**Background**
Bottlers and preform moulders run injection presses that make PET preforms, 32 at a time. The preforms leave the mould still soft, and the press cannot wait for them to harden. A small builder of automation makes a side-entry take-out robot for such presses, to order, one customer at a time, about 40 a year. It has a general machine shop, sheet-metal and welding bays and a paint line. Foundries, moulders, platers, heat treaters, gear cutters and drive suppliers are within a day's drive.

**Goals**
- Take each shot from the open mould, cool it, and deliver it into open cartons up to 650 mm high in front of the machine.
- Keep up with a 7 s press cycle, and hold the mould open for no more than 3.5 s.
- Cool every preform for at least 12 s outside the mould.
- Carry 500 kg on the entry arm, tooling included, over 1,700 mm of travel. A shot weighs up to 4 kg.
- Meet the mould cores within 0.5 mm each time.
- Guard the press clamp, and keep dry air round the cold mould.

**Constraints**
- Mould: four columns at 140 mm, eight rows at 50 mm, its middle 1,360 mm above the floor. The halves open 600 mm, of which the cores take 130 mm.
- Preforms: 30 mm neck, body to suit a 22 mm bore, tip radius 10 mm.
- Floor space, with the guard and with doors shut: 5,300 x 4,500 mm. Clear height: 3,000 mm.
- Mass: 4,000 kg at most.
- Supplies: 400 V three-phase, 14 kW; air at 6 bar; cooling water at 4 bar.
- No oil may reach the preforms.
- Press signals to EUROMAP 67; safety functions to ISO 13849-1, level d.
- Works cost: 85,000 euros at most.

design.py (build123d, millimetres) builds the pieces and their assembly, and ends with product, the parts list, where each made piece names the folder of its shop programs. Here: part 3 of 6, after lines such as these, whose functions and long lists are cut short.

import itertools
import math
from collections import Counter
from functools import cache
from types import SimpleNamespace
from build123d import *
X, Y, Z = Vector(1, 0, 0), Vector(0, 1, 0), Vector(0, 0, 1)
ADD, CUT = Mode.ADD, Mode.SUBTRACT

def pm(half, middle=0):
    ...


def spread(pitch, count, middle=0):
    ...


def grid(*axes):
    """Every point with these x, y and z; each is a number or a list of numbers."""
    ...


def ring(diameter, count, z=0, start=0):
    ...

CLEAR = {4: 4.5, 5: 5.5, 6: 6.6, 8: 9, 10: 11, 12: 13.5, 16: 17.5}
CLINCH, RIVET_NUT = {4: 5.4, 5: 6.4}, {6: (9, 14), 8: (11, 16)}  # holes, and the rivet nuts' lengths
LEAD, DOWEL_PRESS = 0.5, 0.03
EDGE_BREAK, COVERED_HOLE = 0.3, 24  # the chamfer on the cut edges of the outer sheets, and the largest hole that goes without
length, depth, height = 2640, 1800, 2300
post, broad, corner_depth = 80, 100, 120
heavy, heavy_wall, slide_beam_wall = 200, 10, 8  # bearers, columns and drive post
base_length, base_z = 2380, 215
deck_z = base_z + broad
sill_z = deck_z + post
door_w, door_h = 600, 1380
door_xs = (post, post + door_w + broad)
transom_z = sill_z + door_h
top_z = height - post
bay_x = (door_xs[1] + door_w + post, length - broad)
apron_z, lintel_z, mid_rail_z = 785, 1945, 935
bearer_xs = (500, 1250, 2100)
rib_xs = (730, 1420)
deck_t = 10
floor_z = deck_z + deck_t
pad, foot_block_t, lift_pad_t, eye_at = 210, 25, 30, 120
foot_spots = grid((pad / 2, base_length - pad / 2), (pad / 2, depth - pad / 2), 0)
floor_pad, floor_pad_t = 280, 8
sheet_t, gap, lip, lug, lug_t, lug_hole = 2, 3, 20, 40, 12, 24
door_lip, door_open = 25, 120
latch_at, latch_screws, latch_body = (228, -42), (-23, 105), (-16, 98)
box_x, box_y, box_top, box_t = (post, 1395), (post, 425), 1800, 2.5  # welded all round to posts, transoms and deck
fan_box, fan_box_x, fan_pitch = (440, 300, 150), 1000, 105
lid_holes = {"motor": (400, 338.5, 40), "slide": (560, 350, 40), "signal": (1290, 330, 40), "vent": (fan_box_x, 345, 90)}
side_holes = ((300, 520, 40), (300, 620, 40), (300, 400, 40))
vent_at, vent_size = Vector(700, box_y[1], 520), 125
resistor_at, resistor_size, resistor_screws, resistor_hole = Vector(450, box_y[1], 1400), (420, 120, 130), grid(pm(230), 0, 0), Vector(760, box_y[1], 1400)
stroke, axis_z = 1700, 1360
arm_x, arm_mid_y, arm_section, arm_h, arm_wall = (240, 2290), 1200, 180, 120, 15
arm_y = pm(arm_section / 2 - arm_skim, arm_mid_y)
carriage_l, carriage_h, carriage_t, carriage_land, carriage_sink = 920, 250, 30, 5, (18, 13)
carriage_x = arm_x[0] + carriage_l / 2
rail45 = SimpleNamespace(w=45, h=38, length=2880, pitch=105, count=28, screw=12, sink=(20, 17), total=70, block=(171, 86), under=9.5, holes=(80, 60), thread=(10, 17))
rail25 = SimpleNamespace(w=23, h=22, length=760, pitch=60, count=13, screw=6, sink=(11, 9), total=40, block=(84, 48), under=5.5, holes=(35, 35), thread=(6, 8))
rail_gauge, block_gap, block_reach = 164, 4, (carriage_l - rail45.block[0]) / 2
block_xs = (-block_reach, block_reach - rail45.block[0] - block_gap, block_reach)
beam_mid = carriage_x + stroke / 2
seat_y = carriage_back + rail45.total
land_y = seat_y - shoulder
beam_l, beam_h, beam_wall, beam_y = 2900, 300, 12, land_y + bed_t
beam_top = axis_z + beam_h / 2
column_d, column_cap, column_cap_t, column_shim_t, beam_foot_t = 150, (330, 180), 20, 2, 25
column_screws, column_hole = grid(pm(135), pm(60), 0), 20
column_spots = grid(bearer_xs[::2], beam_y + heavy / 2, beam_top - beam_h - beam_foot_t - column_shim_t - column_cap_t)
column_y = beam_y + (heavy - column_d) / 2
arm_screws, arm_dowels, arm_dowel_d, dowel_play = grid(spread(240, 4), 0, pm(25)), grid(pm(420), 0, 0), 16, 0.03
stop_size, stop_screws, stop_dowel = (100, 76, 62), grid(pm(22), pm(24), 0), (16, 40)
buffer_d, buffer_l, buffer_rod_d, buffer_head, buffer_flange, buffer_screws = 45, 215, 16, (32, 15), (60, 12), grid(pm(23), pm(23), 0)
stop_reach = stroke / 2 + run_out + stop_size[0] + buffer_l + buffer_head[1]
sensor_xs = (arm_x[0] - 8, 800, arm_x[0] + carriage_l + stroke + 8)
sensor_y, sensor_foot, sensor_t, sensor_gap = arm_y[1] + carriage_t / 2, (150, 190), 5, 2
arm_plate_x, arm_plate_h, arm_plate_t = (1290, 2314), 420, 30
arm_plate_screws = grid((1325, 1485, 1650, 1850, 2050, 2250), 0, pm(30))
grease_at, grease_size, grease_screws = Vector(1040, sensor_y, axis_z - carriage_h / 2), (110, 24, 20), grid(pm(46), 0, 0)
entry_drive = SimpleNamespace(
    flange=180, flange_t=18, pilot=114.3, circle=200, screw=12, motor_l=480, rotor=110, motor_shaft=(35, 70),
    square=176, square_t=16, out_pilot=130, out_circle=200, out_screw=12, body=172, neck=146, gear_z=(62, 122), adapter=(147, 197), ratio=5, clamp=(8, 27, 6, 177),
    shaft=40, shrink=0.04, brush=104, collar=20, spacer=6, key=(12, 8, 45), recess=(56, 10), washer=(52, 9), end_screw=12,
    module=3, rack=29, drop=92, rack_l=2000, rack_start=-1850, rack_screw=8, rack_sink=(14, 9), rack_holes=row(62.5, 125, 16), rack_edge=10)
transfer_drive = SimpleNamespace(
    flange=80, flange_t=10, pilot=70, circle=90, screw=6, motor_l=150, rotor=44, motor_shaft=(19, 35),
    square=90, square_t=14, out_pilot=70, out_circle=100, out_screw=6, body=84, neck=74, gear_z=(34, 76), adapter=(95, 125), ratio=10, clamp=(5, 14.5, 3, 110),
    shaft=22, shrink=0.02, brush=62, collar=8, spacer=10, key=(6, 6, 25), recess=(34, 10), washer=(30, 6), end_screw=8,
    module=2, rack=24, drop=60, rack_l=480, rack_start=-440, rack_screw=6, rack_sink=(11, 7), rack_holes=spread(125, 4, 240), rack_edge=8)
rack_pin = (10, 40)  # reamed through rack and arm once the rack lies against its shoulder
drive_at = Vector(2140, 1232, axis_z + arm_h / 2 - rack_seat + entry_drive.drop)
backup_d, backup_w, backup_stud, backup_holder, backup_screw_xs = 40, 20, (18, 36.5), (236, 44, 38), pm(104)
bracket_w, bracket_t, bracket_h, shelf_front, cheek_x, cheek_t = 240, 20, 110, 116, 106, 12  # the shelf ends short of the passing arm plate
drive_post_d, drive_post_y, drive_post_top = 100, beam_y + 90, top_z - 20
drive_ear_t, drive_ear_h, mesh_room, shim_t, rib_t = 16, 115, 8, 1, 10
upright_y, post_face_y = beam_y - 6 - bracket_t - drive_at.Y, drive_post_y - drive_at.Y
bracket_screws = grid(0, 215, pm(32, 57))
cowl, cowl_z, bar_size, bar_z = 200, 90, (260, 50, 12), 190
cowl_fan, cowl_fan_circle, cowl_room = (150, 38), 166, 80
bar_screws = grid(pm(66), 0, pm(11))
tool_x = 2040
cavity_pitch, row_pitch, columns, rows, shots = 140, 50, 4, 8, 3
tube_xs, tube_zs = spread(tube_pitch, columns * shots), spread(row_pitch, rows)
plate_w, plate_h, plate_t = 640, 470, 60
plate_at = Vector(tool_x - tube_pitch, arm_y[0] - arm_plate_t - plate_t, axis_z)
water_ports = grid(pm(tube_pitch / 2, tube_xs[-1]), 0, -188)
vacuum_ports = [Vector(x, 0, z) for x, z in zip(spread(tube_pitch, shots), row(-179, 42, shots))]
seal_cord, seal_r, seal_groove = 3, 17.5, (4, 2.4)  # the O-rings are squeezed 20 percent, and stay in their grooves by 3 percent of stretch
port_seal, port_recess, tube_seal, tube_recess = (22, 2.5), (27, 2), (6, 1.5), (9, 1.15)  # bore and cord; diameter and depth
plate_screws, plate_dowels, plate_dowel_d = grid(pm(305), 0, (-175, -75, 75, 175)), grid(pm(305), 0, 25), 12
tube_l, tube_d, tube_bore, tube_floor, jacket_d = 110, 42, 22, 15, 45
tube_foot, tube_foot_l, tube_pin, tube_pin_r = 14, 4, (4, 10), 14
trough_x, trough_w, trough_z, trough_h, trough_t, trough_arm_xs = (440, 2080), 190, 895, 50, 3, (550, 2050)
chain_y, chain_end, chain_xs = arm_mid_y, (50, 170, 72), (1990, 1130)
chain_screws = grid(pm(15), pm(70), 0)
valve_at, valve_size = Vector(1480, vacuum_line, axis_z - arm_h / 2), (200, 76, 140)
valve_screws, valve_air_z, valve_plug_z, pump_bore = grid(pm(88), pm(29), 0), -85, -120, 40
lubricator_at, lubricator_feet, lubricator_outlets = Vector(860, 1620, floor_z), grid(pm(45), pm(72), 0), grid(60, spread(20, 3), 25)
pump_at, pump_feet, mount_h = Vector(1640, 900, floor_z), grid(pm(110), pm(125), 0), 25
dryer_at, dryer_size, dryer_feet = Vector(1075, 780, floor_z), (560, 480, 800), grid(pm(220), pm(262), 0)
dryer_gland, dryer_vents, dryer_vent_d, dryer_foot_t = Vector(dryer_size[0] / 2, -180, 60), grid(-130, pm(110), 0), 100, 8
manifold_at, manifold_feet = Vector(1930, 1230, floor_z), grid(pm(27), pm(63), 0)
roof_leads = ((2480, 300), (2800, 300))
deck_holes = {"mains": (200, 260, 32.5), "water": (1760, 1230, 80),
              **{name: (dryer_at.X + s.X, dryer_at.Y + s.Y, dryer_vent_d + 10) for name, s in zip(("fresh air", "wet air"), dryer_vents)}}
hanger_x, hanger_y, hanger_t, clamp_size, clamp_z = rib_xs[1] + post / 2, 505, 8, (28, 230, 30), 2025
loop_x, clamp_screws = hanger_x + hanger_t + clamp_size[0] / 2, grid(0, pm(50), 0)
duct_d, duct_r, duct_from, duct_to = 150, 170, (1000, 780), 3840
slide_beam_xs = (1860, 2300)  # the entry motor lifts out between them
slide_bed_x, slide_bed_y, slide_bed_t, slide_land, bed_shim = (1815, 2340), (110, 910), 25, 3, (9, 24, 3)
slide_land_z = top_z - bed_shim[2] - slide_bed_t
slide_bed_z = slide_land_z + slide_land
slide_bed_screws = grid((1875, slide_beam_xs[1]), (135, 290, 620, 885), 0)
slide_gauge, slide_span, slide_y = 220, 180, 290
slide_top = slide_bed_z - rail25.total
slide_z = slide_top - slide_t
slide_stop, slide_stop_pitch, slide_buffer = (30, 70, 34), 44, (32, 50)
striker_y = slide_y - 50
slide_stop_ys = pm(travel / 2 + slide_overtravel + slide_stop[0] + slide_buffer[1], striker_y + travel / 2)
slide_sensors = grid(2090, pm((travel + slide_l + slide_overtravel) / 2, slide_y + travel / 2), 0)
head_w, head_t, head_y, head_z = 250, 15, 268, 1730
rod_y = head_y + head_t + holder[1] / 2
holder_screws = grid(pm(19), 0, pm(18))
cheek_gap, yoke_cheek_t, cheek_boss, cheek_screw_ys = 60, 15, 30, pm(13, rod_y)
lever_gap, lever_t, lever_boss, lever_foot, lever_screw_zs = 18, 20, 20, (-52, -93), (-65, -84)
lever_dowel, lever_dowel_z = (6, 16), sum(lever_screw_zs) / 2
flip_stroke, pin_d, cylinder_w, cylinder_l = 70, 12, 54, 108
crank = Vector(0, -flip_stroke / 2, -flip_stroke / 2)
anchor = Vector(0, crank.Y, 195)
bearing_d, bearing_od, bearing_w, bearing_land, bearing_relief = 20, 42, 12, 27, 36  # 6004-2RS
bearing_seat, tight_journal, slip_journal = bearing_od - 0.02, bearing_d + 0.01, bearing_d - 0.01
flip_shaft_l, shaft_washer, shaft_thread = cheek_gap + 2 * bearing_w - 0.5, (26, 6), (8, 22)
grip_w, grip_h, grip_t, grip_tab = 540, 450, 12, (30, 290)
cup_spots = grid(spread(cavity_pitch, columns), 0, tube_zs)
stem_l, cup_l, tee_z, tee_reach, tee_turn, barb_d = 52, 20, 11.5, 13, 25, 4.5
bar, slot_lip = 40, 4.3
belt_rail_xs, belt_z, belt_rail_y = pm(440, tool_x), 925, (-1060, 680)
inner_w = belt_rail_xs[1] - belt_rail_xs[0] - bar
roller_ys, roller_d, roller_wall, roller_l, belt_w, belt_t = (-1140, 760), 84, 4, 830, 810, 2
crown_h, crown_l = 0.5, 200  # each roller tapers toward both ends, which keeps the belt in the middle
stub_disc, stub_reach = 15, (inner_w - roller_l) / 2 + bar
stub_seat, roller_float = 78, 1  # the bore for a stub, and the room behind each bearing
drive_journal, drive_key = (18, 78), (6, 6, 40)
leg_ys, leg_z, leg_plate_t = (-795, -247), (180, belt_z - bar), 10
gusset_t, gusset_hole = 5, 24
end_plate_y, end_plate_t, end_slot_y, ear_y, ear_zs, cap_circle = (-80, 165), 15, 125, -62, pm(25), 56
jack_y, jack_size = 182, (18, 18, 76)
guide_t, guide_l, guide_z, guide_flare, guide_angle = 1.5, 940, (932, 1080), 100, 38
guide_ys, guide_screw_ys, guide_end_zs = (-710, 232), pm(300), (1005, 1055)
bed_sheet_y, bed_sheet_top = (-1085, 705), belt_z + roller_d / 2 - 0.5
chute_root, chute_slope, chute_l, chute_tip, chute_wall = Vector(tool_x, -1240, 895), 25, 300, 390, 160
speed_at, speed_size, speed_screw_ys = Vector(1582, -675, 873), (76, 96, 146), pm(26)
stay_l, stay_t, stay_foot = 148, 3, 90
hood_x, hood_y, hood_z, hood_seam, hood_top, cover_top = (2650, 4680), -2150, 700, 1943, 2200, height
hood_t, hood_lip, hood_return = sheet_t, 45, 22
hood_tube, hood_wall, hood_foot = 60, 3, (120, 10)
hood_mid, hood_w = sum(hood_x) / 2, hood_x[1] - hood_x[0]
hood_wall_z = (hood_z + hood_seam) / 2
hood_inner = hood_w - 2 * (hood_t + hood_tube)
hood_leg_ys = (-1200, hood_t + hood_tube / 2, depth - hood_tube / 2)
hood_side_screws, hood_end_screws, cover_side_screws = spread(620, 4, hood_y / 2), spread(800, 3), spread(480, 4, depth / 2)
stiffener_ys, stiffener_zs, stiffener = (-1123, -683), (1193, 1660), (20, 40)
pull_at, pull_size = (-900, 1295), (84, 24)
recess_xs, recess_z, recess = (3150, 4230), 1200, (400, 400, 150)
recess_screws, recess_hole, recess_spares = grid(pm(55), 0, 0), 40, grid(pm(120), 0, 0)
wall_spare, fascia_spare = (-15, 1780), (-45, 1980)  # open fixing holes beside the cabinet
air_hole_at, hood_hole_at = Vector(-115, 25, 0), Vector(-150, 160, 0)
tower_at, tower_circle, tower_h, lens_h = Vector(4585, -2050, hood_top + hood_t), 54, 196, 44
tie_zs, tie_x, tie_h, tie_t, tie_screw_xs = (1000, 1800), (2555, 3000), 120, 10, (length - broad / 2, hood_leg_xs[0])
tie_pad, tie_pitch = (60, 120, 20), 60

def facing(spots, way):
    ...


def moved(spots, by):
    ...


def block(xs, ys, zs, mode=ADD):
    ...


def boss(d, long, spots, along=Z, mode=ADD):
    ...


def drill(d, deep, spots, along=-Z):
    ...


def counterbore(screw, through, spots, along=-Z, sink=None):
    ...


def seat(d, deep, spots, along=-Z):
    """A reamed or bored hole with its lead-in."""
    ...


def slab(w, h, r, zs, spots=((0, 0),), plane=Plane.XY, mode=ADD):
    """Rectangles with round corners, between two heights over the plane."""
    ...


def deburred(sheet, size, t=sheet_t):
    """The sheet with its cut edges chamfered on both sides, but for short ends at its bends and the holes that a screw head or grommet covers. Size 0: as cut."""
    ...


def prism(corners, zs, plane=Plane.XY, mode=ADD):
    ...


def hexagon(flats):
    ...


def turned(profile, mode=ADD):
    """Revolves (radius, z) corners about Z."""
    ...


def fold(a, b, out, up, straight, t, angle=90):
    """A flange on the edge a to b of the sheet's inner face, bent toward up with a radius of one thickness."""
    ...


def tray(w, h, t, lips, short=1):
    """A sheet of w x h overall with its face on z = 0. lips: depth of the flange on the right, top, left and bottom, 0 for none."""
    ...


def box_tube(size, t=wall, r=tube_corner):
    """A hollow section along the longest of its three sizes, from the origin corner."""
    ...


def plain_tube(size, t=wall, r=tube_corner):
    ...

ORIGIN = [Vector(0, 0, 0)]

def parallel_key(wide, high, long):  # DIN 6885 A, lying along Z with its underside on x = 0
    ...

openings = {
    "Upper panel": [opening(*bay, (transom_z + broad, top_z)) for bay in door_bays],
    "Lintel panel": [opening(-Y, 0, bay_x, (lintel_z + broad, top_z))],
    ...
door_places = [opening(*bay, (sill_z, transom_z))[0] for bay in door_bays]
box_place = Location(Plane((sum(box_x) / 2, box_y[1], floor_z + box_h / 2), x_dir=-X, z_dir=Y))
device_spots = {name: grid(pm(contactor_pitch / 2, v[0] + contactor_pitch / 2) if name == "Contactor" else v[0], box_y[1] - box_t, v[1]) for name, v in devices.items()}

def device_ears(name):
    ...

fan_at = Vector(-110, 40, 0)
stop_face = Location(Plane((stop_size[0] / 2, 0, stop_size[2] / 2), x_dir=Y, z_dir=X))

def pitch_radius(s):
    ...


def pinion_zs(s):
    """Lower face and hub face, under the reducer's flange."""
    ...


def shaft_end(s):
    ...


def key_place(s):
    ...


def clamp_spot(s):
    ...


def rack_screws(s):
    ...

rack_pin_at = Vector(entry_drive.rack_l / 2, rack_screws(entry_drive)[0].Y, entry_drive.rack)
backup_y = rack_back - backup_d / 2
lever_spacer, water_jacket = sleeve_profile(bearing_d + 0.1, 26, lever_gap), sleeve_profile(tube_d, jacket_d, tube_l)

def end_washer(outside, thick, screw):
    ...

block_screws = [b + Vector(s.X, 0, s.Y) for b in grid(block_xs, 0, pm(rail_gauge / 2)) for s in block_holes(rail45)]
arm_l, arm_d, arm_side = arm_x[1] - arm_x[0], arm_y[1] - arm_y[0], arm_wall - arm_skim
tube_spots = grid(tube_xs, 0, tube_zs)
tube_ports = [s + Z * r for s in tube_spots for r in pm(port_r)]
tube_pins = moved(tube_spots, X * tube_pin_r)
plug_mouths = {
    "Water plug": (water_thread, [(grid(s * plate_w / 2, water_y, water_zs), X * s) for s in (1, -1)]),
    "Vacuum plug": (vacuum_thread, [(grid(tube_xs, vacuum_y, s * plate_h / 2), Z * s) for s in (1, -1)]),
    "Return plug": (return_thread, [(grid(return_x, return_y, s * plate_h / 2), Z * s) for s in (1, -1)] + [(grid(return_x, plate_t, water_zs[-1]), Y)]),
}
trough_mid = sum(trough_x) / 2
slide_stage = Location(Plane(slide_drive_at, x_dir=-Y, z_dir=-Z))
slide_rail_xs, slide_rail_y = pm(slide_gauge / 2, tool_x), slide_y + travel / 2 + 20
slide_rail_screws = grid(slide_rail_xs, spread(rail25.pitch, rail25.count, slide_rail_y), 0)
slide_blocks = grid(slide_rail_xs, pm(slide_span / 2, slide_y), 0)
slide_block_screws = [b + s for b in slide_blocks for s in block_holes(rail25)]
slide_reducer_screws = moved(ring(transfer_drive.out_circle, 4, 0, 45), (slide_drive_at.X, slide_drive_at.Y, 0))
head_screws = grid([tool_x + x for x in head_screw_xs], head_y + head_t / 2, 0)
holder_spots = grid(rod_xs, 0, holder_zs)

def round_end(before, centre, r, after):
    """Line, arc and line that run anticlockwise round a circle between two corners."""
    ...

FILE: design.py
def make_flip_lever():
    back = -grip_t / 2
    with BuildPart() as lever:
        with BuildSketch(Plane.YZ):
            with BuildLine():
                knee, waist = (back, lever_foot[0]), (-30, -5)
                round_end(knee, (0, 0), lever_boss, waist)
                round_end(waist, (crank.Y, crank.Z), 13, (back - 22, lever_foot[1]))
                Polyline((back - 22, lever_foot[1]), (back, lever_foot[1]), knee)
            make_face()
            fillet(vertices().sort_by_distance(Vector(*knee))[0], 8)
        extrude(amount=lever_t)
        seat(bearing_d + 0.02, lever_t, ORIGIN, X)
        seat(pin_d - DOWEL_PRESS, lever_t, [crank], X)
        drill(6, 18, grid(lever_t / 2, back, lever_screw_zs), -Y)
        seat(lever_dowel[0] - DOWEL_PRESS, 12, grid(lever_t / 2, back, lever_dowel_z), -Y)
    return lever.part


def make_lever_spacer():
    with BuildPart() as sleeve:
        turned(lever_spacer)
    return sleeve.part


flip_shaft_outside = [(bearing_d / 2 - 1, flip_shaft_l), (slip_journal / 2, flip_shaft_l - 1), (slip_journal / 2, 0), (13, 0), (13, -4.5), (12.5, -5)]


def make_flip_shaft():
    with BuildPart() as shaft:
        turned([(0, flip_shaft_l), *flip_shaft_outside, (0, -5)])
        drill(*shaft_thread, grid(0, 0, flip_shaft_l))
    return shaft.part


def make_shaft_washer():
    return end_washer(*shaft_washer, 8)


anchor_grip = cheek_gap + 2 * yoke_cheek_t
pin_outside = [(5.2, anchor_grip + 4.5), (pin_d / 2 - 0.01, anchor_grip + 3.7), (pin_d / 2 - 0.01, 0), (8, 0), (8, -2.5), (7.5, -3)]
pin_groove = (4.5, anchor_grip + 0.1, anchor_grip + 1.3)


def make_anchor_pin():
    r, low, high = pin_groove
    with BuildPart() as pin:
        turned([(0, pin_outside[0][1]), *pin_outside, (0, pin_outside[-1][1])])
        turned([(r, low), (pin_d, low), (pin_d, high), (r, high)], CUT)
    return pin.part


cylinder_top = -16
piston_zs = (cylinder_top - cylinder_l + 13, cylinder_top - cylinder_l + 25)
rod_eye_z = crank.Z - anchor.Z
reed_spots = grid(-12, -cylinder_w / 2, (piston_zs[0] + 6, piston_zs[0] + flip_stroke))


def make_flip_cylinder():
    """Bore 40, about its swivel eye."""
    low = cylinder_top - cylinder_l
    with BuildPart() as barrel:
        slab(cylinder_w, cylinder_w, 7, (low, cylinder_top))
        block(pm(cheek_gap / 2 - 0.1), pm(11), (cylinder_top, 0))
        boss(22, cheek_gap - 0.2, grid(0.1 - cheek_gap / 2, 0, 0), X)
        drill(pin_d + 0.05, cheek_gap, grid(-cheek_gap / 2, 0, 0), X)
        boss(40, piston_zs[1] - piston_zs[0] + flip_stroke, grid(0, 0, piston_zs[0]), mode=CUT)
        boss(16.05, 14, grid(0, 0, low), mode=CUT)
        boss(12, 14, grid(10, -cylinder_w / 2, (low + 12, cylinder_top - 12)), -Y)
        drill(4, 7, moved(reed_spots, -Z * 8), Y)
    return barrel.part


def make_flip_piston():
    with BuildPart() as piston:
        boss(39.95, piston_zs[1] - piston_zs[0], grid(0, 0, piston_zs[0]))
        boss(16, piston_zs[0] - rod_eye_z - 9, grid(0, 0, rod_eye_z + 9))
        boss(26, lever_gap - 1, grid(0.5 - lever_gap / 2, 0, rod_eye_z), X)
        drill(pin_d + 0.05, lever_gap, grid(-lever_gap / 2, 0, rod_eye_z), X)
    return piston.part


def make_reed_switch():
    with BuildPart() as switch:
        block(pm(4), (-5, 0), pm(13))
        drill(CLEAR[4], 5, grid(0, 0, -8), -Y)
    return switch.part


lever_xs = pm((lever_gap + lever_t) / 2)


def make_gripper_plate():
    """About the flip axis, which lies in its middle plane."""
    w, h, (tab, tall), through = grip_w / 2, grip_h / 2, grip_tab, pm(grip_t / 2)
    with BuildPart() as plate:
        with BuildSketch(Plane.XZ.offset(through[0])):
            Rectangle(grip_w, grip_h)
            with Locations((w + tab / 2, 0)):
                Rectangle(tab, tall)
            fillet(vertices(), 7)
        extrude(amount=grip_t)
        slab(102, 262, 14, through, [(0, 75)], Plane.XZ, CUT)
        slab(102, 92, 14, through, [(0, -141)], Plane.XZ, CUT)
        slab(52, 41, 7, through, grid(pm(cavity_pitch), tube_zs, 0), Plane.XZ, CUT)
        slab(18, 30, 7, through, grid(-w + 28, tube_zs, 0), Plane.XZ, CUT)
        drill(10, grip_t, moved(cup_spots, (0, through[0], 0)), Y)
        drill(CLEAR[6], grip_t, grid(lever_xs, through[0], lever_screw_zs), Y)
        seat(lever_dowel[0] + dowel_play, grip_t, grid(lever_xs, through[0], lever_dowel_z), Y)
    return plate.part


def make_cup_stem():
    """M10 shank, hollow stem, and a tee with two barbs that swivels on it."""
    with BuildPart() as stem:
        prism(hexagon(14), (0, 5))
        boss(10, 13, grid(0, 0, 5))
        boss(barb_d, 2 * tee_reach, grid(0, -tee_reach, tee_z), Y)
        boss(10, grip_t, ORIGIN, -Z)
        boss(8, stem_l + 8, grid(0, 0, -grip_t), -Z)
        drill(3.2, 2 * tee_reach, grid(0, -tee_reach, tee_z), Y)
        drill(3, grip_t + stem_l + 19, grid(0, 0, 11))
    return stem.part


def make_tee_plug():
    with BuildPart() as plug:
        turned([(0, 0), (barb_d / 2 - 0.15, 0), (barb_d / 2 - 0.15, -7), (3.5, -7), (3.5, 2), (2.5, 3), (0, 3)])
    return plug.part


def make_suction_cup():
    with BuildPart() as cup:
        turned([(3.85, -8), (7.5, -8), (7.5, 3), (12, 7), (8, 11), (16, cup_l), (14.5, cup_l), (6, 11), (10, 7), (3.85, 2)])
    return cup.part


# ---------------------------------------------------------------- conveyor
def profile_outline(cells):
    """One or two cells of 40, with a T-slot in each outer face."""
    slot = [(-4.1, 0), (-4.1, slot_lip), (-10, slot_lip), (-10, 7.4), (-5.2, 12.2)]
    slot += [(-u, v) for u, v in slot[::-1]]
    corners = []
    for k, (half, reach, count) in enumerate([(bar / 2, cells * bar / 2, 1), (cells * bar / 2, bar / 2, cells)] * 2):
        side = [(2 - half, 0)] + [(middle + u, v) for middle in spread(bar, count) for u, v in slot] + [(half - 2, 0)]
        corners += [tuple(round(c, 3) for c in Vector(u, v - reach).rotate(Axis.Z, 90 * k))[:2] for u, v in side]
    return corners


profile_core, profile_void = 10.2, [(-13, -3), (-8, -6), (8, -6), (13, -3), (13, 3), (8, 6), (-8, 6), (-13, 3)]


def profile(cells, long):
    with BuildPart() as extrusion:
        prism(profile_outline(cells), (0, long))
        drill(profile_core, long, grid(0, spread(bar, cells), 0), Z)
        if cells > 1:
            prism(profile_void, (0, long), mode=CUT)
    return extrusion.part


def make_conveyor_rail():
    return profile(2, belt_rail_y[1] - belt_rail_y[0])


def make_conveyor_leg():
    with BuildPart() as leg:
        add(profile(1, leg_z[1] - leg_z[0]))
        drill(12, 50, ORIGIN, Z)
    return leg.part


def make_side_tie():
    return profile(1, leg_ys[1] - leg_ys[0] - bar)


def make_cross_tie():
    return profile(1, inner_w)


def make_slot_nut():
    with BuildPart() as part:
        prism([(-8.5, 0), (8.5, 0), (8.5, -4), (7, -5.5), (-7, -5.5), (-8.5, -4)], pm(8), Plane.YZ)
        drill(8, 5.5, ORIGIN)
    return part.part


def make_corner_bracket():
    with BuildPart() as bracket:
        with BuildSketch(Plane.XZ):
            with BuildLine():
                Polyline((gusset_t, bar), (0, bar), (0, 0), (bar, 0), (bar, gusset_t))
                RadiusArc((bar, gusset_t), (gusset_t, bar), 50)
            make_face()
        extrude(amount=16, both=True)
        block((gusset_t, bar), pm(12), (gusset_t, bar), CUT)
        drill(CLEAR[8], gusset_t, grid(gusset_hole, 0, 0), Z)
        drill(CLEAR[8], gusset_t, grid(0, 0, gusset_hole), X)
    return bracket.part


def make_leg_plate():
    with BuildPart() as plate:
        slab(72, 60, 4, (-leg_plate_t, 0))
        drill(CLEAR[12], leg_plate_t, ORIGIN)
    return plate.part


def make_conveyor_foot():
    with BuildPart() as foot:
        turned([(0, 0), (38, 0), (38, 10), (30, 18), (12, 26), (10, 42), (6, 42), (6, leg_z[0] + 30), (0, leg_z[0] + 30)])
    return foot.part


def make_end_plate():
    """About the roller's axis, inner face on z = 0; the slots take up the belt, and the bearing floats in its seat."""
    with BuildPart() as plate:
        slab(2 * bar, end_plate_y[1] - end_plate_y[0], 5, (-end_plate_t, 0), [(0, sum(end_plate_y) / 2)])
        slab(CLEAR[8], 44, 5, (-end_plate_t, 0), grid(pm(bar / 2), end_slot_y, 0), mode=CUT)
        drill(bearing_relief, end_plate_t, ORIGIN)
        seat(bearing_od + 0.02, bearing_w + roller_float, ORIGIN)
        drill(5, end_plate_t, ring(cap_circle, 3, 0, 90))
        drill(6, end_plate_t, grid(ear_zs, ear_y, 0))
    return plate.part


def make_bearing_cap():
    with BuildPart() as cap:
        boss(cap_circle + 14, sheet_t, ORIGIN)
        drill(CLEAR[5], sheet_t, ring(cap_circle, 3, 0, 90), Z)
        drill(18, sheet_t, ORIGIN, Z)
    return cap.part

def make_jack_block():
    with BuildPart() as jack:
        slab(jack_size[2], jack_size[0], 2, (0, jack_size[1]))
        counterbore(8, jack_size[1], grid(pm(bar / 2), 0, jack_size[1]), sink=(14, 8))
        drill(6, jack_size[0], grid(0, -jack_size[0] / 2, jack_size[1] / 2), Y)
    return jack.part


def make_roller_shell():
    r = roller_d / 2
    with BuildPart() as shell:
        turned([(r - roller_wall, 0), (r - crown_h, 0), (r, crown_l), (r, roller_l - crown_l), (r - crown_h, roller_l), (r - roller_wall, roller_l)])
        seat(stub_seat, stub_disc, ORIGIN, Z)
        seat(stub_seat, stub_disc, grid(0, 0, roller_l))
    return shell.part


def stub_outside(driven):
    disc, end = stub_seat / 2 - 0.03, stub_reach + bearing_w + 1
    tip = [(drive_journal[0] / 2 - 1, end + drive_journal[1]), (drive_journal[0] / 2 - 0.01, end + drive_journal[1] - 1), (drive_journal[0] / 2 - 0.01, end)] if driven else []
    return tip + [(bearing_d / 2 - LEAD, end), (tight_journal / 2, end - LEAD), (tight_journal / 2, stub_reach), (13, stub_reach), (13, 0), (disc, 0), (disc, 0.3 - stub_disc), (disc - 0.3, -stub_disc)]


def roller_stub(driven):
    outside = stub_outside(driven)
    with BuildPart() as stub:
        turned([(0, outside[0][1]), *outside, (0, -stub_disc)])
    return stub.part


def make_roller_stub():
    return roller_stub(False)


drive_key_place = Pos(drive_journal[0] / 2 - 3.5, 0, stub_reach + bearing_w + 7 + drive_key[2] / 2)


def make_drive_stub():
    with BuildPart() as stub:
        add(roller_stub(True))
        with Locations(drive_key_place):
            add(parallel_key(*drive_key), mode=CUT)
        drill(*shaft_thread, grid(0, 0, stub_outside(True)[0][1]))
    return stub.part


def make_belt():
    with BuildPart() as belt:
        with BuildSketch(Plane.YZ):
            SlotCenterToCenter(roller_ys[1] - roller_ys[0], roller_d + 2 * belt_t)
            SlotCenterToCenter(roller_ys[1] - roller_ys[0], roller_d, mode=CUT)
        extrude(amount=belt_w / 2, both=True)
    return belt.part


def make_belt_motor():
    """Hollow-shaft worm gearmotor on the end plate; +Z points outward and +X down."""
    with BuildPart() as motor:
        slab(2 * bar, 114, 6, (0, 6), [(0, -17)])
        slab(92, 2 * bar, 10, (6, 72), [(0, 4)])
        boss(60, 30, grid(46, 10, 52), X)
        boss(90, 150, grid(76, 10, 52), X)
        block((110, 170), (50, 78), (27, 77))
        drill(30.1, 72, ORIGIN, Z)
        drill(CLEAR[6], 6, grid(ear_zs, ear_y, 0), Z)
    return motor.part


hub_zs = (bearing_w + 1 - end_plate_t, bearing_w + 1.5 - end_plate_t + drive_journal[1])


def make_belt_motor_hub():
    with BuildPart() as hub:
        boss(30, hub_zs[1] - hub_zs[0], grid(0, 0, hub_zs[0]))
        drill(drive_journal[0], hub_zs[1] - hub_zs[0], grid(0, 0, hub_zs[1]))
        block((0, drive_journal[0] / 2 + 2.7), pm(drive_key[0] / 2), hub_zs, CUT)
    return hub.part


guide_screws = [y + dy for y in guide_ys for dy in guide_screw_ys]
slot_z = belt_z + bar / 2


def make_slider_bed():
    w = inner_w - 2 * guide_t
    with BuildPart() as sheet:
        tray(w, bed_sheet_y[1] - bed_sheet_y[0], sheet_t, [40, 0, 40, 0])
        for side in (-1, 1):
            drill(CLEAR[8], sheet_t, grid(side * w / 2, [y - sum(bed_sheet_y) / 2 for y in guide_screws], slot_z - bed_sheet_top), X * -side)
    return sheet.part


def make_side_guide(edge=EDGE_BREAK):
    """Its outer face lies on x = 0, and the flare leans to -X."""
    end, (low, knee) = guide_l / 2, [z - belt_z for z in guide_z]
    with BuildPart() as sheet:
        prism([(-end, knee), (-end, bar + 2), (100 - end, bar + 2), (100 - end, low), (end - 100, low), (end - 100, bar + 2), (end, bar + 2), (end, knee)], (0, guide_t), Plane.YZ)
        fold((0, -end, knee), (0, end, knee), Z, -X, guide_flare, guide_t, guide_angle)
        drill(CLEAR[8], guide_t, grid(0, guide_screw_ys, bar / 2), X)
        drill(CLEAR[5], guide_t, grid(0, pm(end - 20), [z - belt_z for z in guide_end_zs]), X)
    return deburred(sheet.part, edge, guide_t)


end_guard_z = (belt_z + roller_d / 2 + belt_t + 3, guide_z[1])  # the gripper and its tubes pass 55 above it


def make_end_guard(edge=EDGE_BREAK):
    w, middle = inner_w - 2 * guide_t, sum(end_guard_z) / 2
    with BuildPart() as sheet:
        tray(w, end_guard_z[1] - end_guard_z[0], guide_t, [36, 0, 36, 0])
        for side in (-1, 1):
            drill(CLEAR[5], guide_t, grid(side * w / 2, [z - middle for z in guide_end_zs], -20), X * -side)
    return deburred(sheet.part, edge, guide_t)


chute_half = inner_w / 2 + bar + end_plate_t


def make_chute(edge=EDGE_BREAK):
    """A sloping floor that narrows, two walls square to it, and an ear on each for the end plates."""
    t = guide_t
    down, up = (-Y).rotate(Axis.X, chute_slope), Z.rotate(Axis.X, chute_slope)
    with BuildPart() as sheet:
        root = chute_half - 2
        slant = math.atan((root - chute_tip / 2) / chute_l)
        lap = 57  # leaves less than 5 to the belt, too little for a finger
        prism([(20 - root, lap), (20 - root, 0), (-root, 0), (-chute_tip / 2, -chute_l), (chute_tip / 2, -chute_l), (root, 0), (root - 20, 0), (root - 20, lap)], (-t, 0), Plane((0, 0, 0), x_dir=X, z_dir=up))
        for side in (-1, 1):
            tip, back = X * side * chute_tip / 2 + down * chute_l, X * side * root
            along = (back - tip).normalized()
            out = along.cross(up) * side
            stop = (chute_half - root - t * math.cos(slant) - t * (1 - math.cos(slant))) / math.sin(slant)
            heel = back + along * min(stop, -4)
            fold(tip + along * t, heel, out, up, chute_wall, t)
            foot, top = heel + out * t + up * 12, heel + out * t + up * (chute_wall + t)
            neck = along * (stop - min(stop, -4))
            prism([(0, 0), (neck.length, 0), (neck.length, (top - foot).length), (0, (top - foot).length)], (0, t * side), Plane(foot, x_dir=along, z_dir=along.cross(up)))
            fold(foot + neck, top + neck, along, -out, 10, t, math.degrees(slant))
            ear = neck + along * t * math.sin(slant) - out * t * (1 - math.cos(slant)) - down * 10
            a, b = foot + ear, top + ear
            rear = roller_ys[0] + ear_y + 14 - chute_root.Y
            prism([(a.Y, a.Z), (a.Y + 2, belt_z - bar + 2 - chute_root.Z), (rear, belt_z - bar + 2 - chute_root.Z), (rear, b.Z), (b.Y, b.Z)], (side * chute_half, side * (chute_half + t)), Plane.YZ)
            drill(CLEAR[6], t, grid(side * chute_half, roller_ys[0] + ear_y - chute_root.Y, [belt_z + z - chute_root.Z for z in ear_zs]), X * side)
    return deburred(sheet.part, edge, guide_t)


def make_conveyor_stay():
    """Angle from the rail to the cabinet's post."""
    t = stay_t
    with BuildPart() as sheet:
        block((-t, 0), (-stay_foot, -2 * t), pm(bar))
        fold((-t, -2 * t, -bar), (-t, -2 * t, bar), Y, -X, stay_l - 2 * t, t)
        drill(CLEAR[8], t, grid(0, 20 - stay_foot, pm(bar / 2)), -X)
        slab(70, CLEAR[8], 5, (0, t), grid(-107, pm(bar / 2), 0), Plane.XZ, CUT)
    return sheet.part


def make_speed_bracket():
    t, top = stay_t, belt_z + bar - speed_at.Z
    with BuildPart() as sheet:
        block((-t, 0), pm(46), (2 * t, top))
        fold((-t, -46, 2 * t), (-t, 46, 2 * t), -Z, -X, 26, t)
        drill(CLEAR[8], t, grid(0, speed_screw_ys, pm(bar / 2, belt_z - speed_at.Z)), -X)
        drill(CLEAR[5], t, grid(-22, speed_screw_ys, 0), Z)
    return sheet.part


def make_speed_controller():
    with BuildPart() as case:
        slab(speed_size[1], speed_size[2], 10, pm(speed_size[0] / 2), [(0, -speed_size[2] / 2)], Plane.YZ)
        drill(5, 12, grid(belt_rail_xs[0] - bar / 2 - 22 - speed_at.X, speed_screw_ys, 0))
    return case.part


def make_speed_dial():
    with BuildPart() as dial:
        slab(58, 100, 3, (-4, 0), plane=Plane.YZ)
        boss(24, 14, grid(-4, 0, 12), -X)
        block((-9, -4), pm(9), (-36, -22))
    return dial.part


# ---------------------------------------------------------------- hood
hood_rail_y = (hood_y + 2 * hood_t, hood_t + hood_tube)
hood_leg_tops = (hood_top - hood_t, cover_top - hood_t - hood_tube)
hood_rail_zs = (hood_z + hood_t, hood_seam - hood_t - hood_tube, hood_top - hood_t - hood_tube)


def hood_member(size, holes=()):
    with BuildPart() as tube:
        box_tube(size, hood_wall, 2 * hood_wall)
        if holes:
            drill(RIVET_NUT[6][0], hood_wall, holes)
    return tube.part


def make_hood_leg():
    return hood_member((hood_tube, hood_tube, hood_leg_tops[0] - hood_foot[1]))


def make_cover_leg():
    return hood_member((hood_tube, hood_tube, hood_leg_tops[1] - hood_foot[1]))


def make_tie_leg():
    return plain_tube((hood_tube, hood_tube, hood_leg_tops[1] - hood_foot[1]))


def make_hood_side_rail():
    return hood_member((hood_tube, hood_rail_y[1] - hood_rail_y[0], hood_tube), grid(hood_tube / 2, [y - hood_rail_y[0] for y in hood_side_screws], hood_tube))


def make_hood_cross_rail():
    return hood_member((hood_inner, hood_tube, hood_tube), grid([x + hood_inner / 2 for x in hood_end_screws], hood_tube / 2, hood_tube))


def make_cover_rail():
    return hood_member((hood_tube, depth - hood_t, hood_tube), grid(hood_tube / 2, [y - hood_t for y in cover_side_screws], hood_tube))


def make_hood_stiffener():
    start = hood_rail_zs[0] + hood_tube
    with BuildPart() as tube:
        box_tube((*stiffener, hood_rail_zs[1] - start), hood_wall, 1.5 * hood_wall)
        drill(RIVET_NUT[6][0], hood_wall, grid(0, stiffener[1] / 2, [z - start for z in stiffener_zs]), X)
    return tube.part


def make_hood_foot():
    with BuildPart() as plate:
        slab(hood_foot[0], hood_foot[0], 8, (0, hood_foot[1]))
        drill(CLEAR[12], hood_foot[1], grid(pm(45), pm(45), 0), Z)
    return plate.part


hood_screw_deep = hood_t + hood_tube / 2
hood_wall_h = hood_seam - hood_z


def make_hood_side(edge=EDGE_BREAK):
    """Seen from outside, with the return for the end wall on the right."""
    with BuildPart() as sheet:
        tray(-hood_y, hood_wall_h, hood_t, [hood_return, hood_lip, 0, hood_lip])
        for side in (-1, 1):
            block(pm(hood_t), (side * (hood_wall_h / 2 - 2 * hood_t), side * hood_wall_h), (-hood_lip, 0), CUT)  # relief that halves the long flange
            drill(CLEAR[6], hood_t, grid([hood_y / 2 - y for y in hood_side_screws], side * hood_wall_h / 2, -hood_screw_deep), Y * -side)
        drill(CLEAR[6], hood_t, grid([hood_y / 2 - y for y in stiffener_ys], [z - hood_wall_z for z in stiffener_zs], 0))
        drill(CLEAR[10], hood_t, grid(hood_y / 2 - wall_spare[0], wall_spare[1] - hood_wall_z, 0))
        slab(*pull_size, 3, (-hood_t, 0), [(hood_y / 2 - pull_at[0], pull_at[1] - hood_wall_z)], mode=CUT)
    return deburred(sheet.part, edge)


def make_hood_end(edge=EDGE_BREAK):
    with BuildPart() as sheet:
        tray(hood_w - 2 * hood_lip - 2, hood_wall_h, hood_t, [0, hood_lip, 0, hood_lip])
        block(pm(hood_w / 2 - hood_return - 1), pm(hood_wall_h / 2 - 4 * hood_t), (-hood_t, 0))
        for side in (-1, 1):
            drill(CLEAR[6], hood_t, grid(hood_end_screws, side * hood_wall_h / 2, -hood_screw_deep), Y * -side)
        slab(recess[0] - 2 * sheet_t, recess[1] - 2 * sheet_t, 3, (-hood_t, 0), grid([x - hood_mid for x in recess_xs], recess_z - hood_wall_z, 0), mode=CUT)
    return deburred(sheet.part, edge)


def make_hood_recess():
    with BuildPart() as sheet:
        tray(recess[0], recess[1], sheet_t, [recess[2]] * 4)
        drill(CLINCH[5], sheet_t, recess_screws)
        drill(CLEAR[6], sheet_t, recess_spares)
        drill(recess_hole, sheet_t, [hood_hole_at])
    return sheet.part


def band(long, high, screws, flange):
    """A fascia with its top edge on y = 0, hung by a flange on the rail behind it."""
    with BuildPart() as sheet:
        block(pm(long / 2), (-high, -3 * hood_t), (-hood_t, 0))
        block(pm(flange / 2), (-high, -2 * hood_t), (-hood_t, 0))
        fold((-flange / 2, -2 * hood_t, -hood_t), (flange / 2, -2 * hood_t, -hood_t), Y, -Z, hood_lip, hood_t)
        drill(CLEAR[6], hood_t, grid(screws, 0, -hood_screw_deep), -Y)
    return sheet.part


def make_side_fascia(edge=EDGE_BREAK):
    with BuildPart() as sheet:
        add(band(-hood_y, hood_top - hood_seam - 4, [y - hood_y / 2 for y in hood_side_screws], -hood_y))
        drill(CLEAR[10], hood_t, grid(hood_y / 2 - fascia_spare[0], fascia_spare[1] - hood_top, 0))
    return deburred(sheet.part, edge)


def make_end_fascia(edge=EDGE_BREAK):
    return deburred(band(hood_w - 2 * hood_t - 1, hood_top - hood_seam - 4, hood_end_screws, hood_inner), edge)


def make_cover_side(edge=EDGE_BREAK):
    return deburred(band(depth - 2, cover_top - hood_seam - 4, [y - depth / 2 for y in cover_side_screws], depth - 2), edge)


def make_cover_end(edge=EDGE_BREAK):
    return deburred(band(hood_w - 2 * hood_t - 1, cover_top - hood_top - 4, hood_end_screws, hood_inner), edge)


hood_rail_xs = pm((hood_inner + hood_tube) / 2, hood_mid)
hood_roof_screws = grid(hood_rail_xs, hood_side_screws, hood_top + hood_t) + grid([hood_mid + x for x in hood_end_screws], hood_y + hood_screw_deep, hood_top + hood_t)
cover_roof_screws = grid(hood_rail_xs, cover_side_screws, cover_top + hood_t) + grid([hood_mid + x for x in hood_end_screws], hood_leg_ys[1:], cover_top + hood_t)


def hood_roof(ys, screws):
    with BuildPart() as sheet:
        block(pm(hood_w / 2 - 6), ys, (0, hood_t))
        drill(CLEAR[6], hood_t, [Vector(s.X - hood_mid, s.Y, hood_t) for s in screws if ys[0] < s.Y < ys[1]])
    return sheet.part


def make_front_hood_roof(edge=EDGE_BREAK):
    with BuildPart() as sheet:
        add(hood_roof((hood_y + 6, hood_y / 2 - 0.5), hood_roof_screws))
        drill(CLEAR[5], hood_t, moved(ring(tower_circle, 3), (tower_at.X - hood_mid, tower_at.Y, hood_t)))
        drill(14, hood_t, grid(tower_at.X - hood_mid, tower_at.Y, hood_t))
    return deburred(sheet.part, edge)


def make_rear_hood_roof(edge=EDGE_BREAK):
    return deburred(hood_roof((hood_y / 2 + 0.5, -2), hood_roof_screws), edge)


def make_front_cover_roof(edge=EDGE_BREAK):
    with BuildPart() as sheet:
        add(hood_roof((6, depth / 2 - 0.5), cover_roof_screws))
        drill(duct_d + 10, hood_t, grid(duct_to - hood_mid, duct_from[1], hood_t))
        drill(20, hood_t, grid(roof_leads[1][0] - hood_mid, roof_leads[1][1], hood_t))
    return deburred(sheet.part, edge)


def make_rear_cover_roof(edge=EDGE_BREAK):
    return deburred(hood_roof((depth / 2 + 0.5, depth - 6), cover_roof_screws), edge)


def make_press_tie(edge=EDGE_BREAK):
    """Round holes at the cabinet and at the press, which is drilled from them; slots only at the hood's leg."""
    long, (cabinet, leg), zs = tie_x[1] - tie_x[0], [x - tie_x[0] for x in tie_screw_xs], pm(tie_pitch / 2)
    with BuildPart() as plate:
        slab(long, tie_h, 8, (-tie_t, 0), [(long / 2, 0)], Plane.XZ)
        drill(16.5, tie_t, grid((cabinet, long - 35), 0, zs), Y)
        slab(26, CLEAR[16], CLEAR[16], (-tie_t, 0), grid(leg, zs, 0), Plane.XZ, CUT)
    return deburred(plate.part, edge, tie_t)


def make_flush_pull():
    w, h = pull_size
    with BuildPart() as pull:
        slab(w + 8, h + 8, 4, (0, 2))
        slab(w, h, 3, (-16, 0))
        slab(w - 4, h - 4, 2, (-14, 2), mode=CUT)
    return pull.part


def make_oil_pump():
    """Electric lubricator, on the wall z = 0 and standing out along +Z."""
    with BuildPart() as pump:
        block(pm(70), (-40, 14), (0, 3))
        block(pm(80), (-50, -34), (0, 104))
        slab(92, 130, 8, (4, 96), [(0, 31)])
        block((-80, -50), (-34, -12), (30, 80))
        drill(CLEAR[5], 3, recess_screws, Z)
    return pump.part


def make_oil_tank():
    with BuildPart() as tank:
        slab(150, 96, 12, (-140, 0))
        slab(144, 90, 9, (-137, 0), mode=CUT)
    return tank.part


def make_grease_pump():
    with BuildPart() as pump:
        block(pm(66), pm(12), (0, 3))
        block(pm(24), (-110, 12), (0, 14))
        block(pm(40), (-112, -76), (14, 78))
        boss(60, 140, grid(0, -76, 46), Y)
        boss(68, 12, grid(0, 64, 46), Y)
        boss(9, 66, grid(0, 76, 46), Y)
        block(pm(7), (-150, -10), (78, 90))
        drill(CLEAR[5], 3, recess_screws, Z)
    return pump.part


def make_signal_tower():
    with BuildPart() as tower:
        turned([(0, 0), (35, 0), (35, 5), (16, 5), (16, 80), (11, 84), (11, tower_h - 66), (29, tower_h - 58), (29, tower_h), (0, tower_h)])
        drill(CLEAR[5], 5, ring(tower_circle, 3), Z)
    return tower.part


def make_signal_lens():
    with BuildPart() as lens:
        turned([(0, 0), (28, 0), (29, 2), (29, lens_h - 2), (28, lens_h), (0, lens_h)])
    return lens.part


# ---------------------------------------------------------------- where the copies stand
def upright(spots):
    return [Pos(s) for s in spots]


def frames(spots, x_dir, z_dir):
    return [Location(Plane(Vector(s), x_dir=x_dir, z_dir=z_dir)) for s in spots]


def each(places, offsets):
    return [p * o for p in places for o in offsets]


def placed(places, piece):
    return [p * piece for p in places]


def and_rear(places, count=1):
    """With the last of them once more on the service door, which is the right door turned about."""
    return places + each([Pos(2 * door_xs[1] + door_w, depth, 0) * Rot(0, 0, 180)], places[-count:])


OVER = Rot(180, 0, 0)
sides = (0, depth - post)
at = {}

# Frame
at["Foot block"] = upright(moved(foot_spots, Z * (base_z - foot_block_t)))
at["Door post"] = [Pos(0, 0, base_z)]
at["Corner post"] = [Pos(0, depth - corner_depth, base_z)]
at["Short post"] = upright(grid(base_length - post, sides, base_z))
at["Base rail"] = upright(grid(post, sides, base_z))
at["End rail"] = upright(grid(0, corner_depth, (base_z, mid_rail_z)))
at["Base tie"] = [Pos(base_length - post, post, base_z)]
at["Bearer"] = upright(grid([x - heavy / 2 for x in bearer_xs], post, base_z))
at["Sill"] = upright(grid(post, sides, deck_z))
at["End bar"] = upright(grid(0, corner_depth, (deck_z, top_z)))
at["Left deck"] = [Pos(post + 2, post + 2, deck_z)]
at["Right deck"] = [Pos(bearer_xs[1] + 1, post + 2, deck_z)]
at["Column"] = upright(grid([x - heavy / 2 for x in bearer_xs[::2]], column_y, floor_z))
at["Trough arm"] = upright(grid([x - 30 for x in trough_arm_xs], chain_y - trough_w / 2, trough_z - 40))
at["Column cap"] = upright(column_spots)
at["Door mullion"], at["Rear mullion"] = ([Pos(post + door_w, y, sill_z)] for y in sides)
at["Bay post"], at["Rear post"] = ([Pos(bay_x[0] - post, y, deck_z)] for y in sides)
at["Apron"] = upright(grid(bay_x[0], sides, apron_z))
at["Soffit rail"] = upright(grid((base_length - post, length - post), post, apron_z))
at["Press post"], at["Tie post"] = ([Pos(bay_x[1], y, apron_z + post)] for y in sides)
at["Transom"] = and_rear(upright(grid(door_xs, 0, transom_z)))
at["Lintel"] = [Pos(bay_x[0], 0, lintel_z)]
at["Top rail"] = upright(grid(post, sides, top_z))
at["Roof rib"] = upright(grid([x - post / 2 for x in rib_xs] + [length - post], post, top_z))
at["Left slide beam"], at["Right slide beam"] = ([Pos(x - post / 2, post, top_z)] for x in slide_beam_xs)
at["Cable hanger"] = [Pos(hanger_x, hanger_y, clamp_z)]
at["Lifting pad"] = each(upright(grid((0, slide_beam_xs[0] - eye_at), 0, height)), [Pos(), Pos(0, depth, 0) * Rot(0, 0, -90)])
at["Panel lug"] = [place * Pos(sx * w / 2, sy * h / 2, -sheet_t) * Rot(0, 0, 90 * k) for group in openings.values() for place, w, h in group for k, (sx, sy) in enumerate([(-1, -1), (1, -1), (1, 1), (-1, 1)])]
at["Door keeper"] = each(door_places, [Pos(door_w / 2, latch_at[1], -door_lip)])
frame_pieces = list(at)
at["Beam foot"] = each(at["Column cap"], [Pos(0, 0, column_cap_t + column_shim_t)])
at["Entry beam"] = [Pos(beam_mid - beam_l / 2, beam_y, beam_top - beam_h)]
at["Rail bed"] = frames([(beam_mid, land_y, axis_z)], X, -Y)
at["Drive post"] = [Pos(drive_at.X - heavy / 2, drive_post_y, beam_top)]
at["Drive ear"] = upright(moved(grid(pm((heavy + drive_ear_t) / 2), 0, 0), drive_at))
at["Ear rib"] = [Pos(drive_at.X + s * heavy / 2, drive_post_y, drive_at.Z + drive_ear_h + rib_t / 2) * Rot(0, 90 - 90 * s, 0) for s in (-1, 1)]
beam_pieces = list(at)[len(frame_pieces):]
at["Column shim"] = each(at["Column cap"], [Pos(0, 0, column_cap_t)])
at["Column washer"] = each(at["Column cap"], facing(column_screws, -Z))
at["Column screw"] = each(at["Column washer"], [Pos(0, 0, 3)])
at["Floor pad"] = upright(foot_spots)
at["Levelling foot"] = upright(moved(foot_spots, Z * floor_pad_t))
at["Foot nut"] = each(at["Foot block"], [OVER])
at["Eye bolt"] = each(at["Lifting pad"], [Pos(eye_at, eye_at, lift_pad_t)])

# Control box
at["Control box"] = [box_place]
at["Control lid"] = [Pos(sum(box_x) / 2, sum(box_y) / 2, box_top + box_t)]
at["Fan box"] = frames([(fan_box_x, box_y[1], box_top + box_t + fan_box[1] / 2)], -X, Y)
at["Fan box front"] = each(at["Fan box"], [Pos(0, 0, -fan_box[2] - sheet_t)])
at["Box fan"] = each(at["Fan box"], [Pos(fan_at)])
at["Fan screw"] = each(at["Box fan"], upright(grid(pm(fan_pitch / 2), pm(fan_pitch / 2), 25)))
at["Fan nut"] = each(at["Fan screw"], [Pos(0, 0, -25 - sheet_t) * OVER])
at["Brake resistor"], at["Vent filter"] = (frames([spot], -X, Y) for spot in (resistor_at, vent_at))
at["Resistor screw"] = each(at["Brake resistor"], upright(moved(resistor_screws, Z * 3)))
for label, spots in device_spots.items():
    at[label] = upright(spots)
at["Device screw"] = facing([s + e - Y * 4 for label, spots in device_spots.items() for s in spots for e in device_ears(label)], -Y)
at["Device nut"] = each(at["Device screw"], [Pos(0, 0, -4 - box_t) * OVER]) + each(at["Resistor screw"], [Pos(0, 0, -3 - box_t) * OVER])
at["Box grommet"] = upright([(x, y, box_top) for x, y, d in list(lid_holes.values())[:3]]) + facing([(box_x[1] - box_t, y, z) for y, z, d in side_holes], X) + facing([resistor_hole - Y * box_t], Y)
at["Mains gland"] = [Pos(*deck_holes["mains"][:2], floor_z)]
at["Gland nut"] = each(at["Mains gland"], [Pos(0, 0, -deck_t) * OVER])
at["Deck grommet"] = [Pos(*deck_holes["water"][:2], deck_z)]
at["Cable clamp"] = each(at["Cable hanger"], [Pos(hanger_t, 0, 0)])
at["Cable clamp screw"] = each(at["Cable clamp"], facing(moved(clamp_screws, X * clamp_size[0]), X))

# Entry axis
at["Entry rail"] = frames(grid(beam_mid, seat_y, pm(rail_gauge / 2, axis_z)), X, -Y)
at["Entry block"] = frames(grid([carriage_x + x for x in block_xs], seat_y, pm(rail_gauge / 2, axis_z)), X, -Y)
at["Entry rail screw"] = each(at["Entry rail"], upright(grid(spread(rail45.pitch, rail45.count), 0, rail45.h - rail45.sink[1])))
carriage_at = Vector(carriage_x, arm_y[1], axis_z)
at["Entry stop"] = [frames([(beam_mid - s * stop_reach, seat_y, axis_z)], X * s, -Y)[0] for s in (1, -1)] + frames([carriage_at + Y * (carriage_t + carriage_land)], X, Y)
at["Stop dowel"] = each(at["Entry stop"], [Pos(0, 0, -stop_dowel[1] / 2)])
at["Entry stop screw"] = each(at["Entry stop"], upright(moved(stop_screws, Z * (stop_size[2] - 13))))
at["Entry buffer"] = at["Buffer rod"] = each(at["Entry stop"][:2], [stop_face])
at["Buffer screw"] = each(at["Entry buffer"], upright(moved(buffer_screws, Z * buffer_flange[1])))
at["Carriage"] = [Pos(carriage_at)]
at["Carriage screw"] = facing(moved(block_screws, carriage_at + Y * carriage_sink[1]), -Y)
at["Grease distributor"] = [Pos(grease_at)]
at["Grease screw"] = facing(moved(grease_screws, grease_at - Z * grease_size[2]), -Z)
at["Sensor bracket"] = upright(grid(sensor_xs, sensor_y, beam_top))
at["Sensor bracket screw"] = each(at["Sensor bracket"], upright(grid(0, sensor_foot, sensor_t)))
at["Entry switch"] = upright(grid(sensor_xs, sensor_y, axis_z + carriage_h / 2 + sensor_gap))
at["Entry switch nut"] = each(at["Sensor bracket"], [Pos(0, 0, sensor_t)])
at["Bracket shelf"] = [Pos(drive_at)]
at["Bracket upright"] = [Pos(drive_at + Y * upright_y)]
at["Bracket cheek"] = upright(moved(grid(pm(cheek_x + cheek_t / 2), upright_y, 0), drive_at))
at["Bracket tongue"] = upright(moved(grid(pm((heavy - bracket_t) / 2 - shim_t), 0, 0), drive_at))
at["Drive shim"] = upright(moved(grid(pm((heavy - shim_t) / 2), 0, 0), drive_at))
at["Bracket washer"] = [p for s in (-1, 1) for p in facing(moved(bracket_screws, drive_at + X * s * (heavy / 2 + drive_ear_t)), X * s)]
at["Bracket screw"] = each(at["Bracket washer"], [Pos(0, 0, 3)])
for axis, s, stage in (("Entry", entry_drive, Pos(drive_at)), ("Transfer", transfer_drive, slide_stage)):
    for part in ("reducer", "carrier", "sun", "pinion"):
        at[f"{axis} {part}"] = [stage]
    at[f"{axis} motor"] = at[f"{axis} rotor"] = [stage * Pos(0, 0, s.adapter[1])]
    at[f"{axis} motor screw"] = each(at[f"{axis} motor"], upright(ring(s.circle, 4, s.flange_t, 45)))
    at[f"{axis} clamp screw"] = each([stage], facing([clamp_spot(s)], Y))
    at[f"{axis} spacer"] = [stage * Pos(0, 0, pinion_zs(s)[1])]
    at[f"{axis} key"] = [stage * key_place(s)]
    at[f"{axis} washer"] = [stage * Pos(0, 0, shaft_end(s) - 1) * OVER]
    at[f"{axis} pinion screw"] = each(at[f"{axis} washer"], [Pos(0, 0, s.washer[1])])
    at[f"{axis} rack"] = [stage * Pos(s.rack_start, -pitch_radius(s), -s.drop)]
    at[f"{axis} rack screw"] = each(at[f"{axis} rack"], upright(moved(rack_screws(s), -Z * s.rack_sink[1])))
    at[f"{axis} brush"] = [stage * Pos(-s.brush, 0, 0)]
at["Brush nut"] = at["Entry brush"] + at["Transfer brush"]
at["Rack pin"] = each(at["Entry rack"], [Pos(rack_pin_at - Z * rack_pin[1])])
at["Backup holder"] = at["Backup stud"] = at["Backup roller"] = [Pos(drive_at + Vector(0, backup_y, -bracket_t - backup_holder[2]))]
at["Backup screw"] = upright(moved(grid(backup_screw_xs, backup_y, -11), drive_at))
at["Entry motor"] = each(at["Entry motor"], [Rot(0, 0, -90)])
at["Entry reducer screw"] = upright(moved(ring(entry_drive.out_circle, 4, entry_drive.square_t, 45), drive_at))
at["Motor fan"] = each(at["Entry motor"], [Pos(0, 0, entry_drive.motor_l)])
at["Motor fan screw"] = each(at["Motor fan"], upright(ring(cowl_fan_circle, 4, 3)))
at["Motor bar"] = each(at["Entry motor"], [Pos(0, -cowl / 2, bar_z)])
at["Motor bar screw"] = each(at["Motor bar"], facing(moved(bar_screws, Y * (7 - bar_size[2])), -Y))

# Arm and take-out plate
arm_plate_y = arm_y[0] - arm_plate_t
at["Arm"] = [Pos(arm_x[0], arm_y[0], axis_z - arm_h / 2)]
at["Arm dowel"] = frames(moved(arm_dowels, carriage_at + Y * (carriage_t - 3)), X, -Y)
at["Arm screw"] = facing(moved(arm_screws, carriage_at - Y * arm_side), -Y)
at["Arm plate"] = [Pos(arm_plate_x[0], arm_plate_y, axis_z)]
at["Arm plate screw"] = facing(moved(arm_plate_screws, (0, arm_plate_y + 11, axis_z)), -Y)
at["Hose elbow"], at["Hose tail"] = (frames(moved(spots, (plate_at.X, arm_y[0], axis_z)), X, Y) for spots in (vacuum_ports, water_ports))
at["Shot valves"] = [Pos(valve_at)]
at["Valve screw"] = facing(moved(valve_screws, valve_at - Z * 10), -Z)
at["Plate dowel"] = frames(moved(plate_dowels, (plate_at.X, arm_plate_y + 20, axis_z)), X, -Y)
at["Channel seal"] = frames(moved(vacuum_ports, plate_at + Y * (plate_t - seal_groove[1] / 2)), X, Y)
at["Port seal"] = facing(moved(water_ports, plate_at + Y * (plate_t - port_recess[1] / 2)), Y)
at["Take-out plate"] = [Pos(plate_at)]
at["Plate screw"] = facing(moved(plate_screws, plate_at + Y * 13), -Y)
for label, (_, mouths) in plug_mouths.items():
    at[label] = [p for spots, out in mouths for p in facing(moved(spots, plate_at), out)]
at["Tube dowel"] = facing(moved(tube_pins, plate_at + Y * tube_pin[1] / 2), -Y)

at["Tube seal"] = facing(moved(tube_ports, plate_at + Y * tube_recess[1] / 2), -Y)
at["Cooling tube"] = at["Water jacket"] = frames(moved(tube_spots, plate_at), Z, -Y)
at["Tube insert"] = each(at["Cooling tube"], [Pos(0, 0, tube_floor)])
at["Chain trough"] = [Pos(trough_mid, chain_y, trough_z) * OVER]
at["Trough screw"] = upright(grid(trough_arm_xs, pm(60, chain_y), trough_z + trough_t))
at["Chain end"] = [Pos(chain_xs[0], chain_y, trough_z + trough_t + chain_end[2]) * Rot(0, 180, 0), Pos(chain_xs[1], chain_y, axis_z - arm_h / 2 - chain_end[2])]
at["Fixed chain screw"] = each(at["Chain end"][:1], facing(chain_screws, -Z))
at["Chain nut"] = each(at["Chain end"][:1], upright(moved(chain_screws, Z * (chain_end[2] + trough_t))))
at["Moving chain screw"] = each(at["Chain end"][1:], facing(chain_screws, -Z))

# Pump, dryer and water
at["Rubber mount"] = upright(moved(pump_feet, pump_at))
at["Vacuum pump"] = [Pos(pump_at + Z * mount_h)]
at["Pump nut"] = each(at["Rubber mount"], [Pos(0, 0, mount_h + 6)])
at["Air dryer"] = [Pos(dryer_at)]
at["Dryer screw"] = upright(moved(dryer_feet, dryer_at + Z * dryer_foot_t))
at["Dry air duct"] = [Pos(*duct_from, floor_z + dryer_size[2])]
at["Duct clip"] = each(at["Dry air duct"], [Pos(0, 0, 18)])
at["Water manifold"] = [Pos(manifold_at)]
at["Manifold screw"] = upright(moved(manifold_feet, manifold_at + Z * 6))
at["Central lubricator"] = [Pos(lubricator_at)]
at["Central lubricator screw"] = upright(moved(lubricator_feet, lubricator_at + Z * 6))

# Transfer axis
at["Transfer bed"] = [Pos(slide_bed_x[0], slide_bed_y[0], slide_bed_z)]
at["Transfer bed screw"] = facing(moved(slide_bed_screws, Z * (slide_bed_z + 9)), -Z)
at["Bed shim"] = upright(moved(slide_bed_screws, Z * (top_z - bed_shim[2])))
at["Transfer rail"] = frames(grid(slide_rail_xs, slide_rail_y, slide_bed_z), Y, -Z)
at["Transfer block"] = frames(moved(slide_blocks, Z * slide_bed_z), Y, -Z)
at["Transfer rail screw"] = facing(moved(slide_rail_screws, Z * (slide_bed_z - rail25.h + rail25.sink[1])), -Z)
at["Transfer stop"] = frames(grid(tool_x, slide_stop_ys, slide_land_z), Y, -Z) + frames(grid(tool_x, striker_y, slide_top), Y, Z)
at["Transfer stop screw"] = each(at["Transfer stop"], upright(grid(0, pm(slide_stop_pitch / 2), slide_stop[2] - 9)))
at["Transfer buffer"] = [p * facing(grid(s * slide_stop[0] / 2, 0, slide_stop[2] / 2), X * s)[0] for p, s in zip(at["Transfer stop"], (1, -1))]
at["Transfer switch"] = upright(moved(slide_sensors, Z * (slide_top + sensor_gap)))
at["Transfer switch nut"] = facing(moved(slide_sensors, Z * slide_land_z), -Z)
at["Slide plate"] = [Pos(tool_x, slide_y, slide_top)]
at["Slide screw"] = facing(moved(slide_block_screws, Z * (slide_z + 7)), -Z)
at["Transfer reducer screw"] = upright(moved(slide_reducer_screws, Z * (slide_top - 7)))
at["Head plate"] = [Pos(tool_x, head_y, head_z)]
at["Head screw"] = upright(moved(head_screws, Z * (slide_top - 9)))
at["Rod holder"] = upright(moved(holder_spots, (tool_x, rod_y, 0)))
at["Holder screw"] = facing([h + s + Vector(tool_x, head_y + 6, 0) for h in holder_spots for s in holder_screws], -Y)
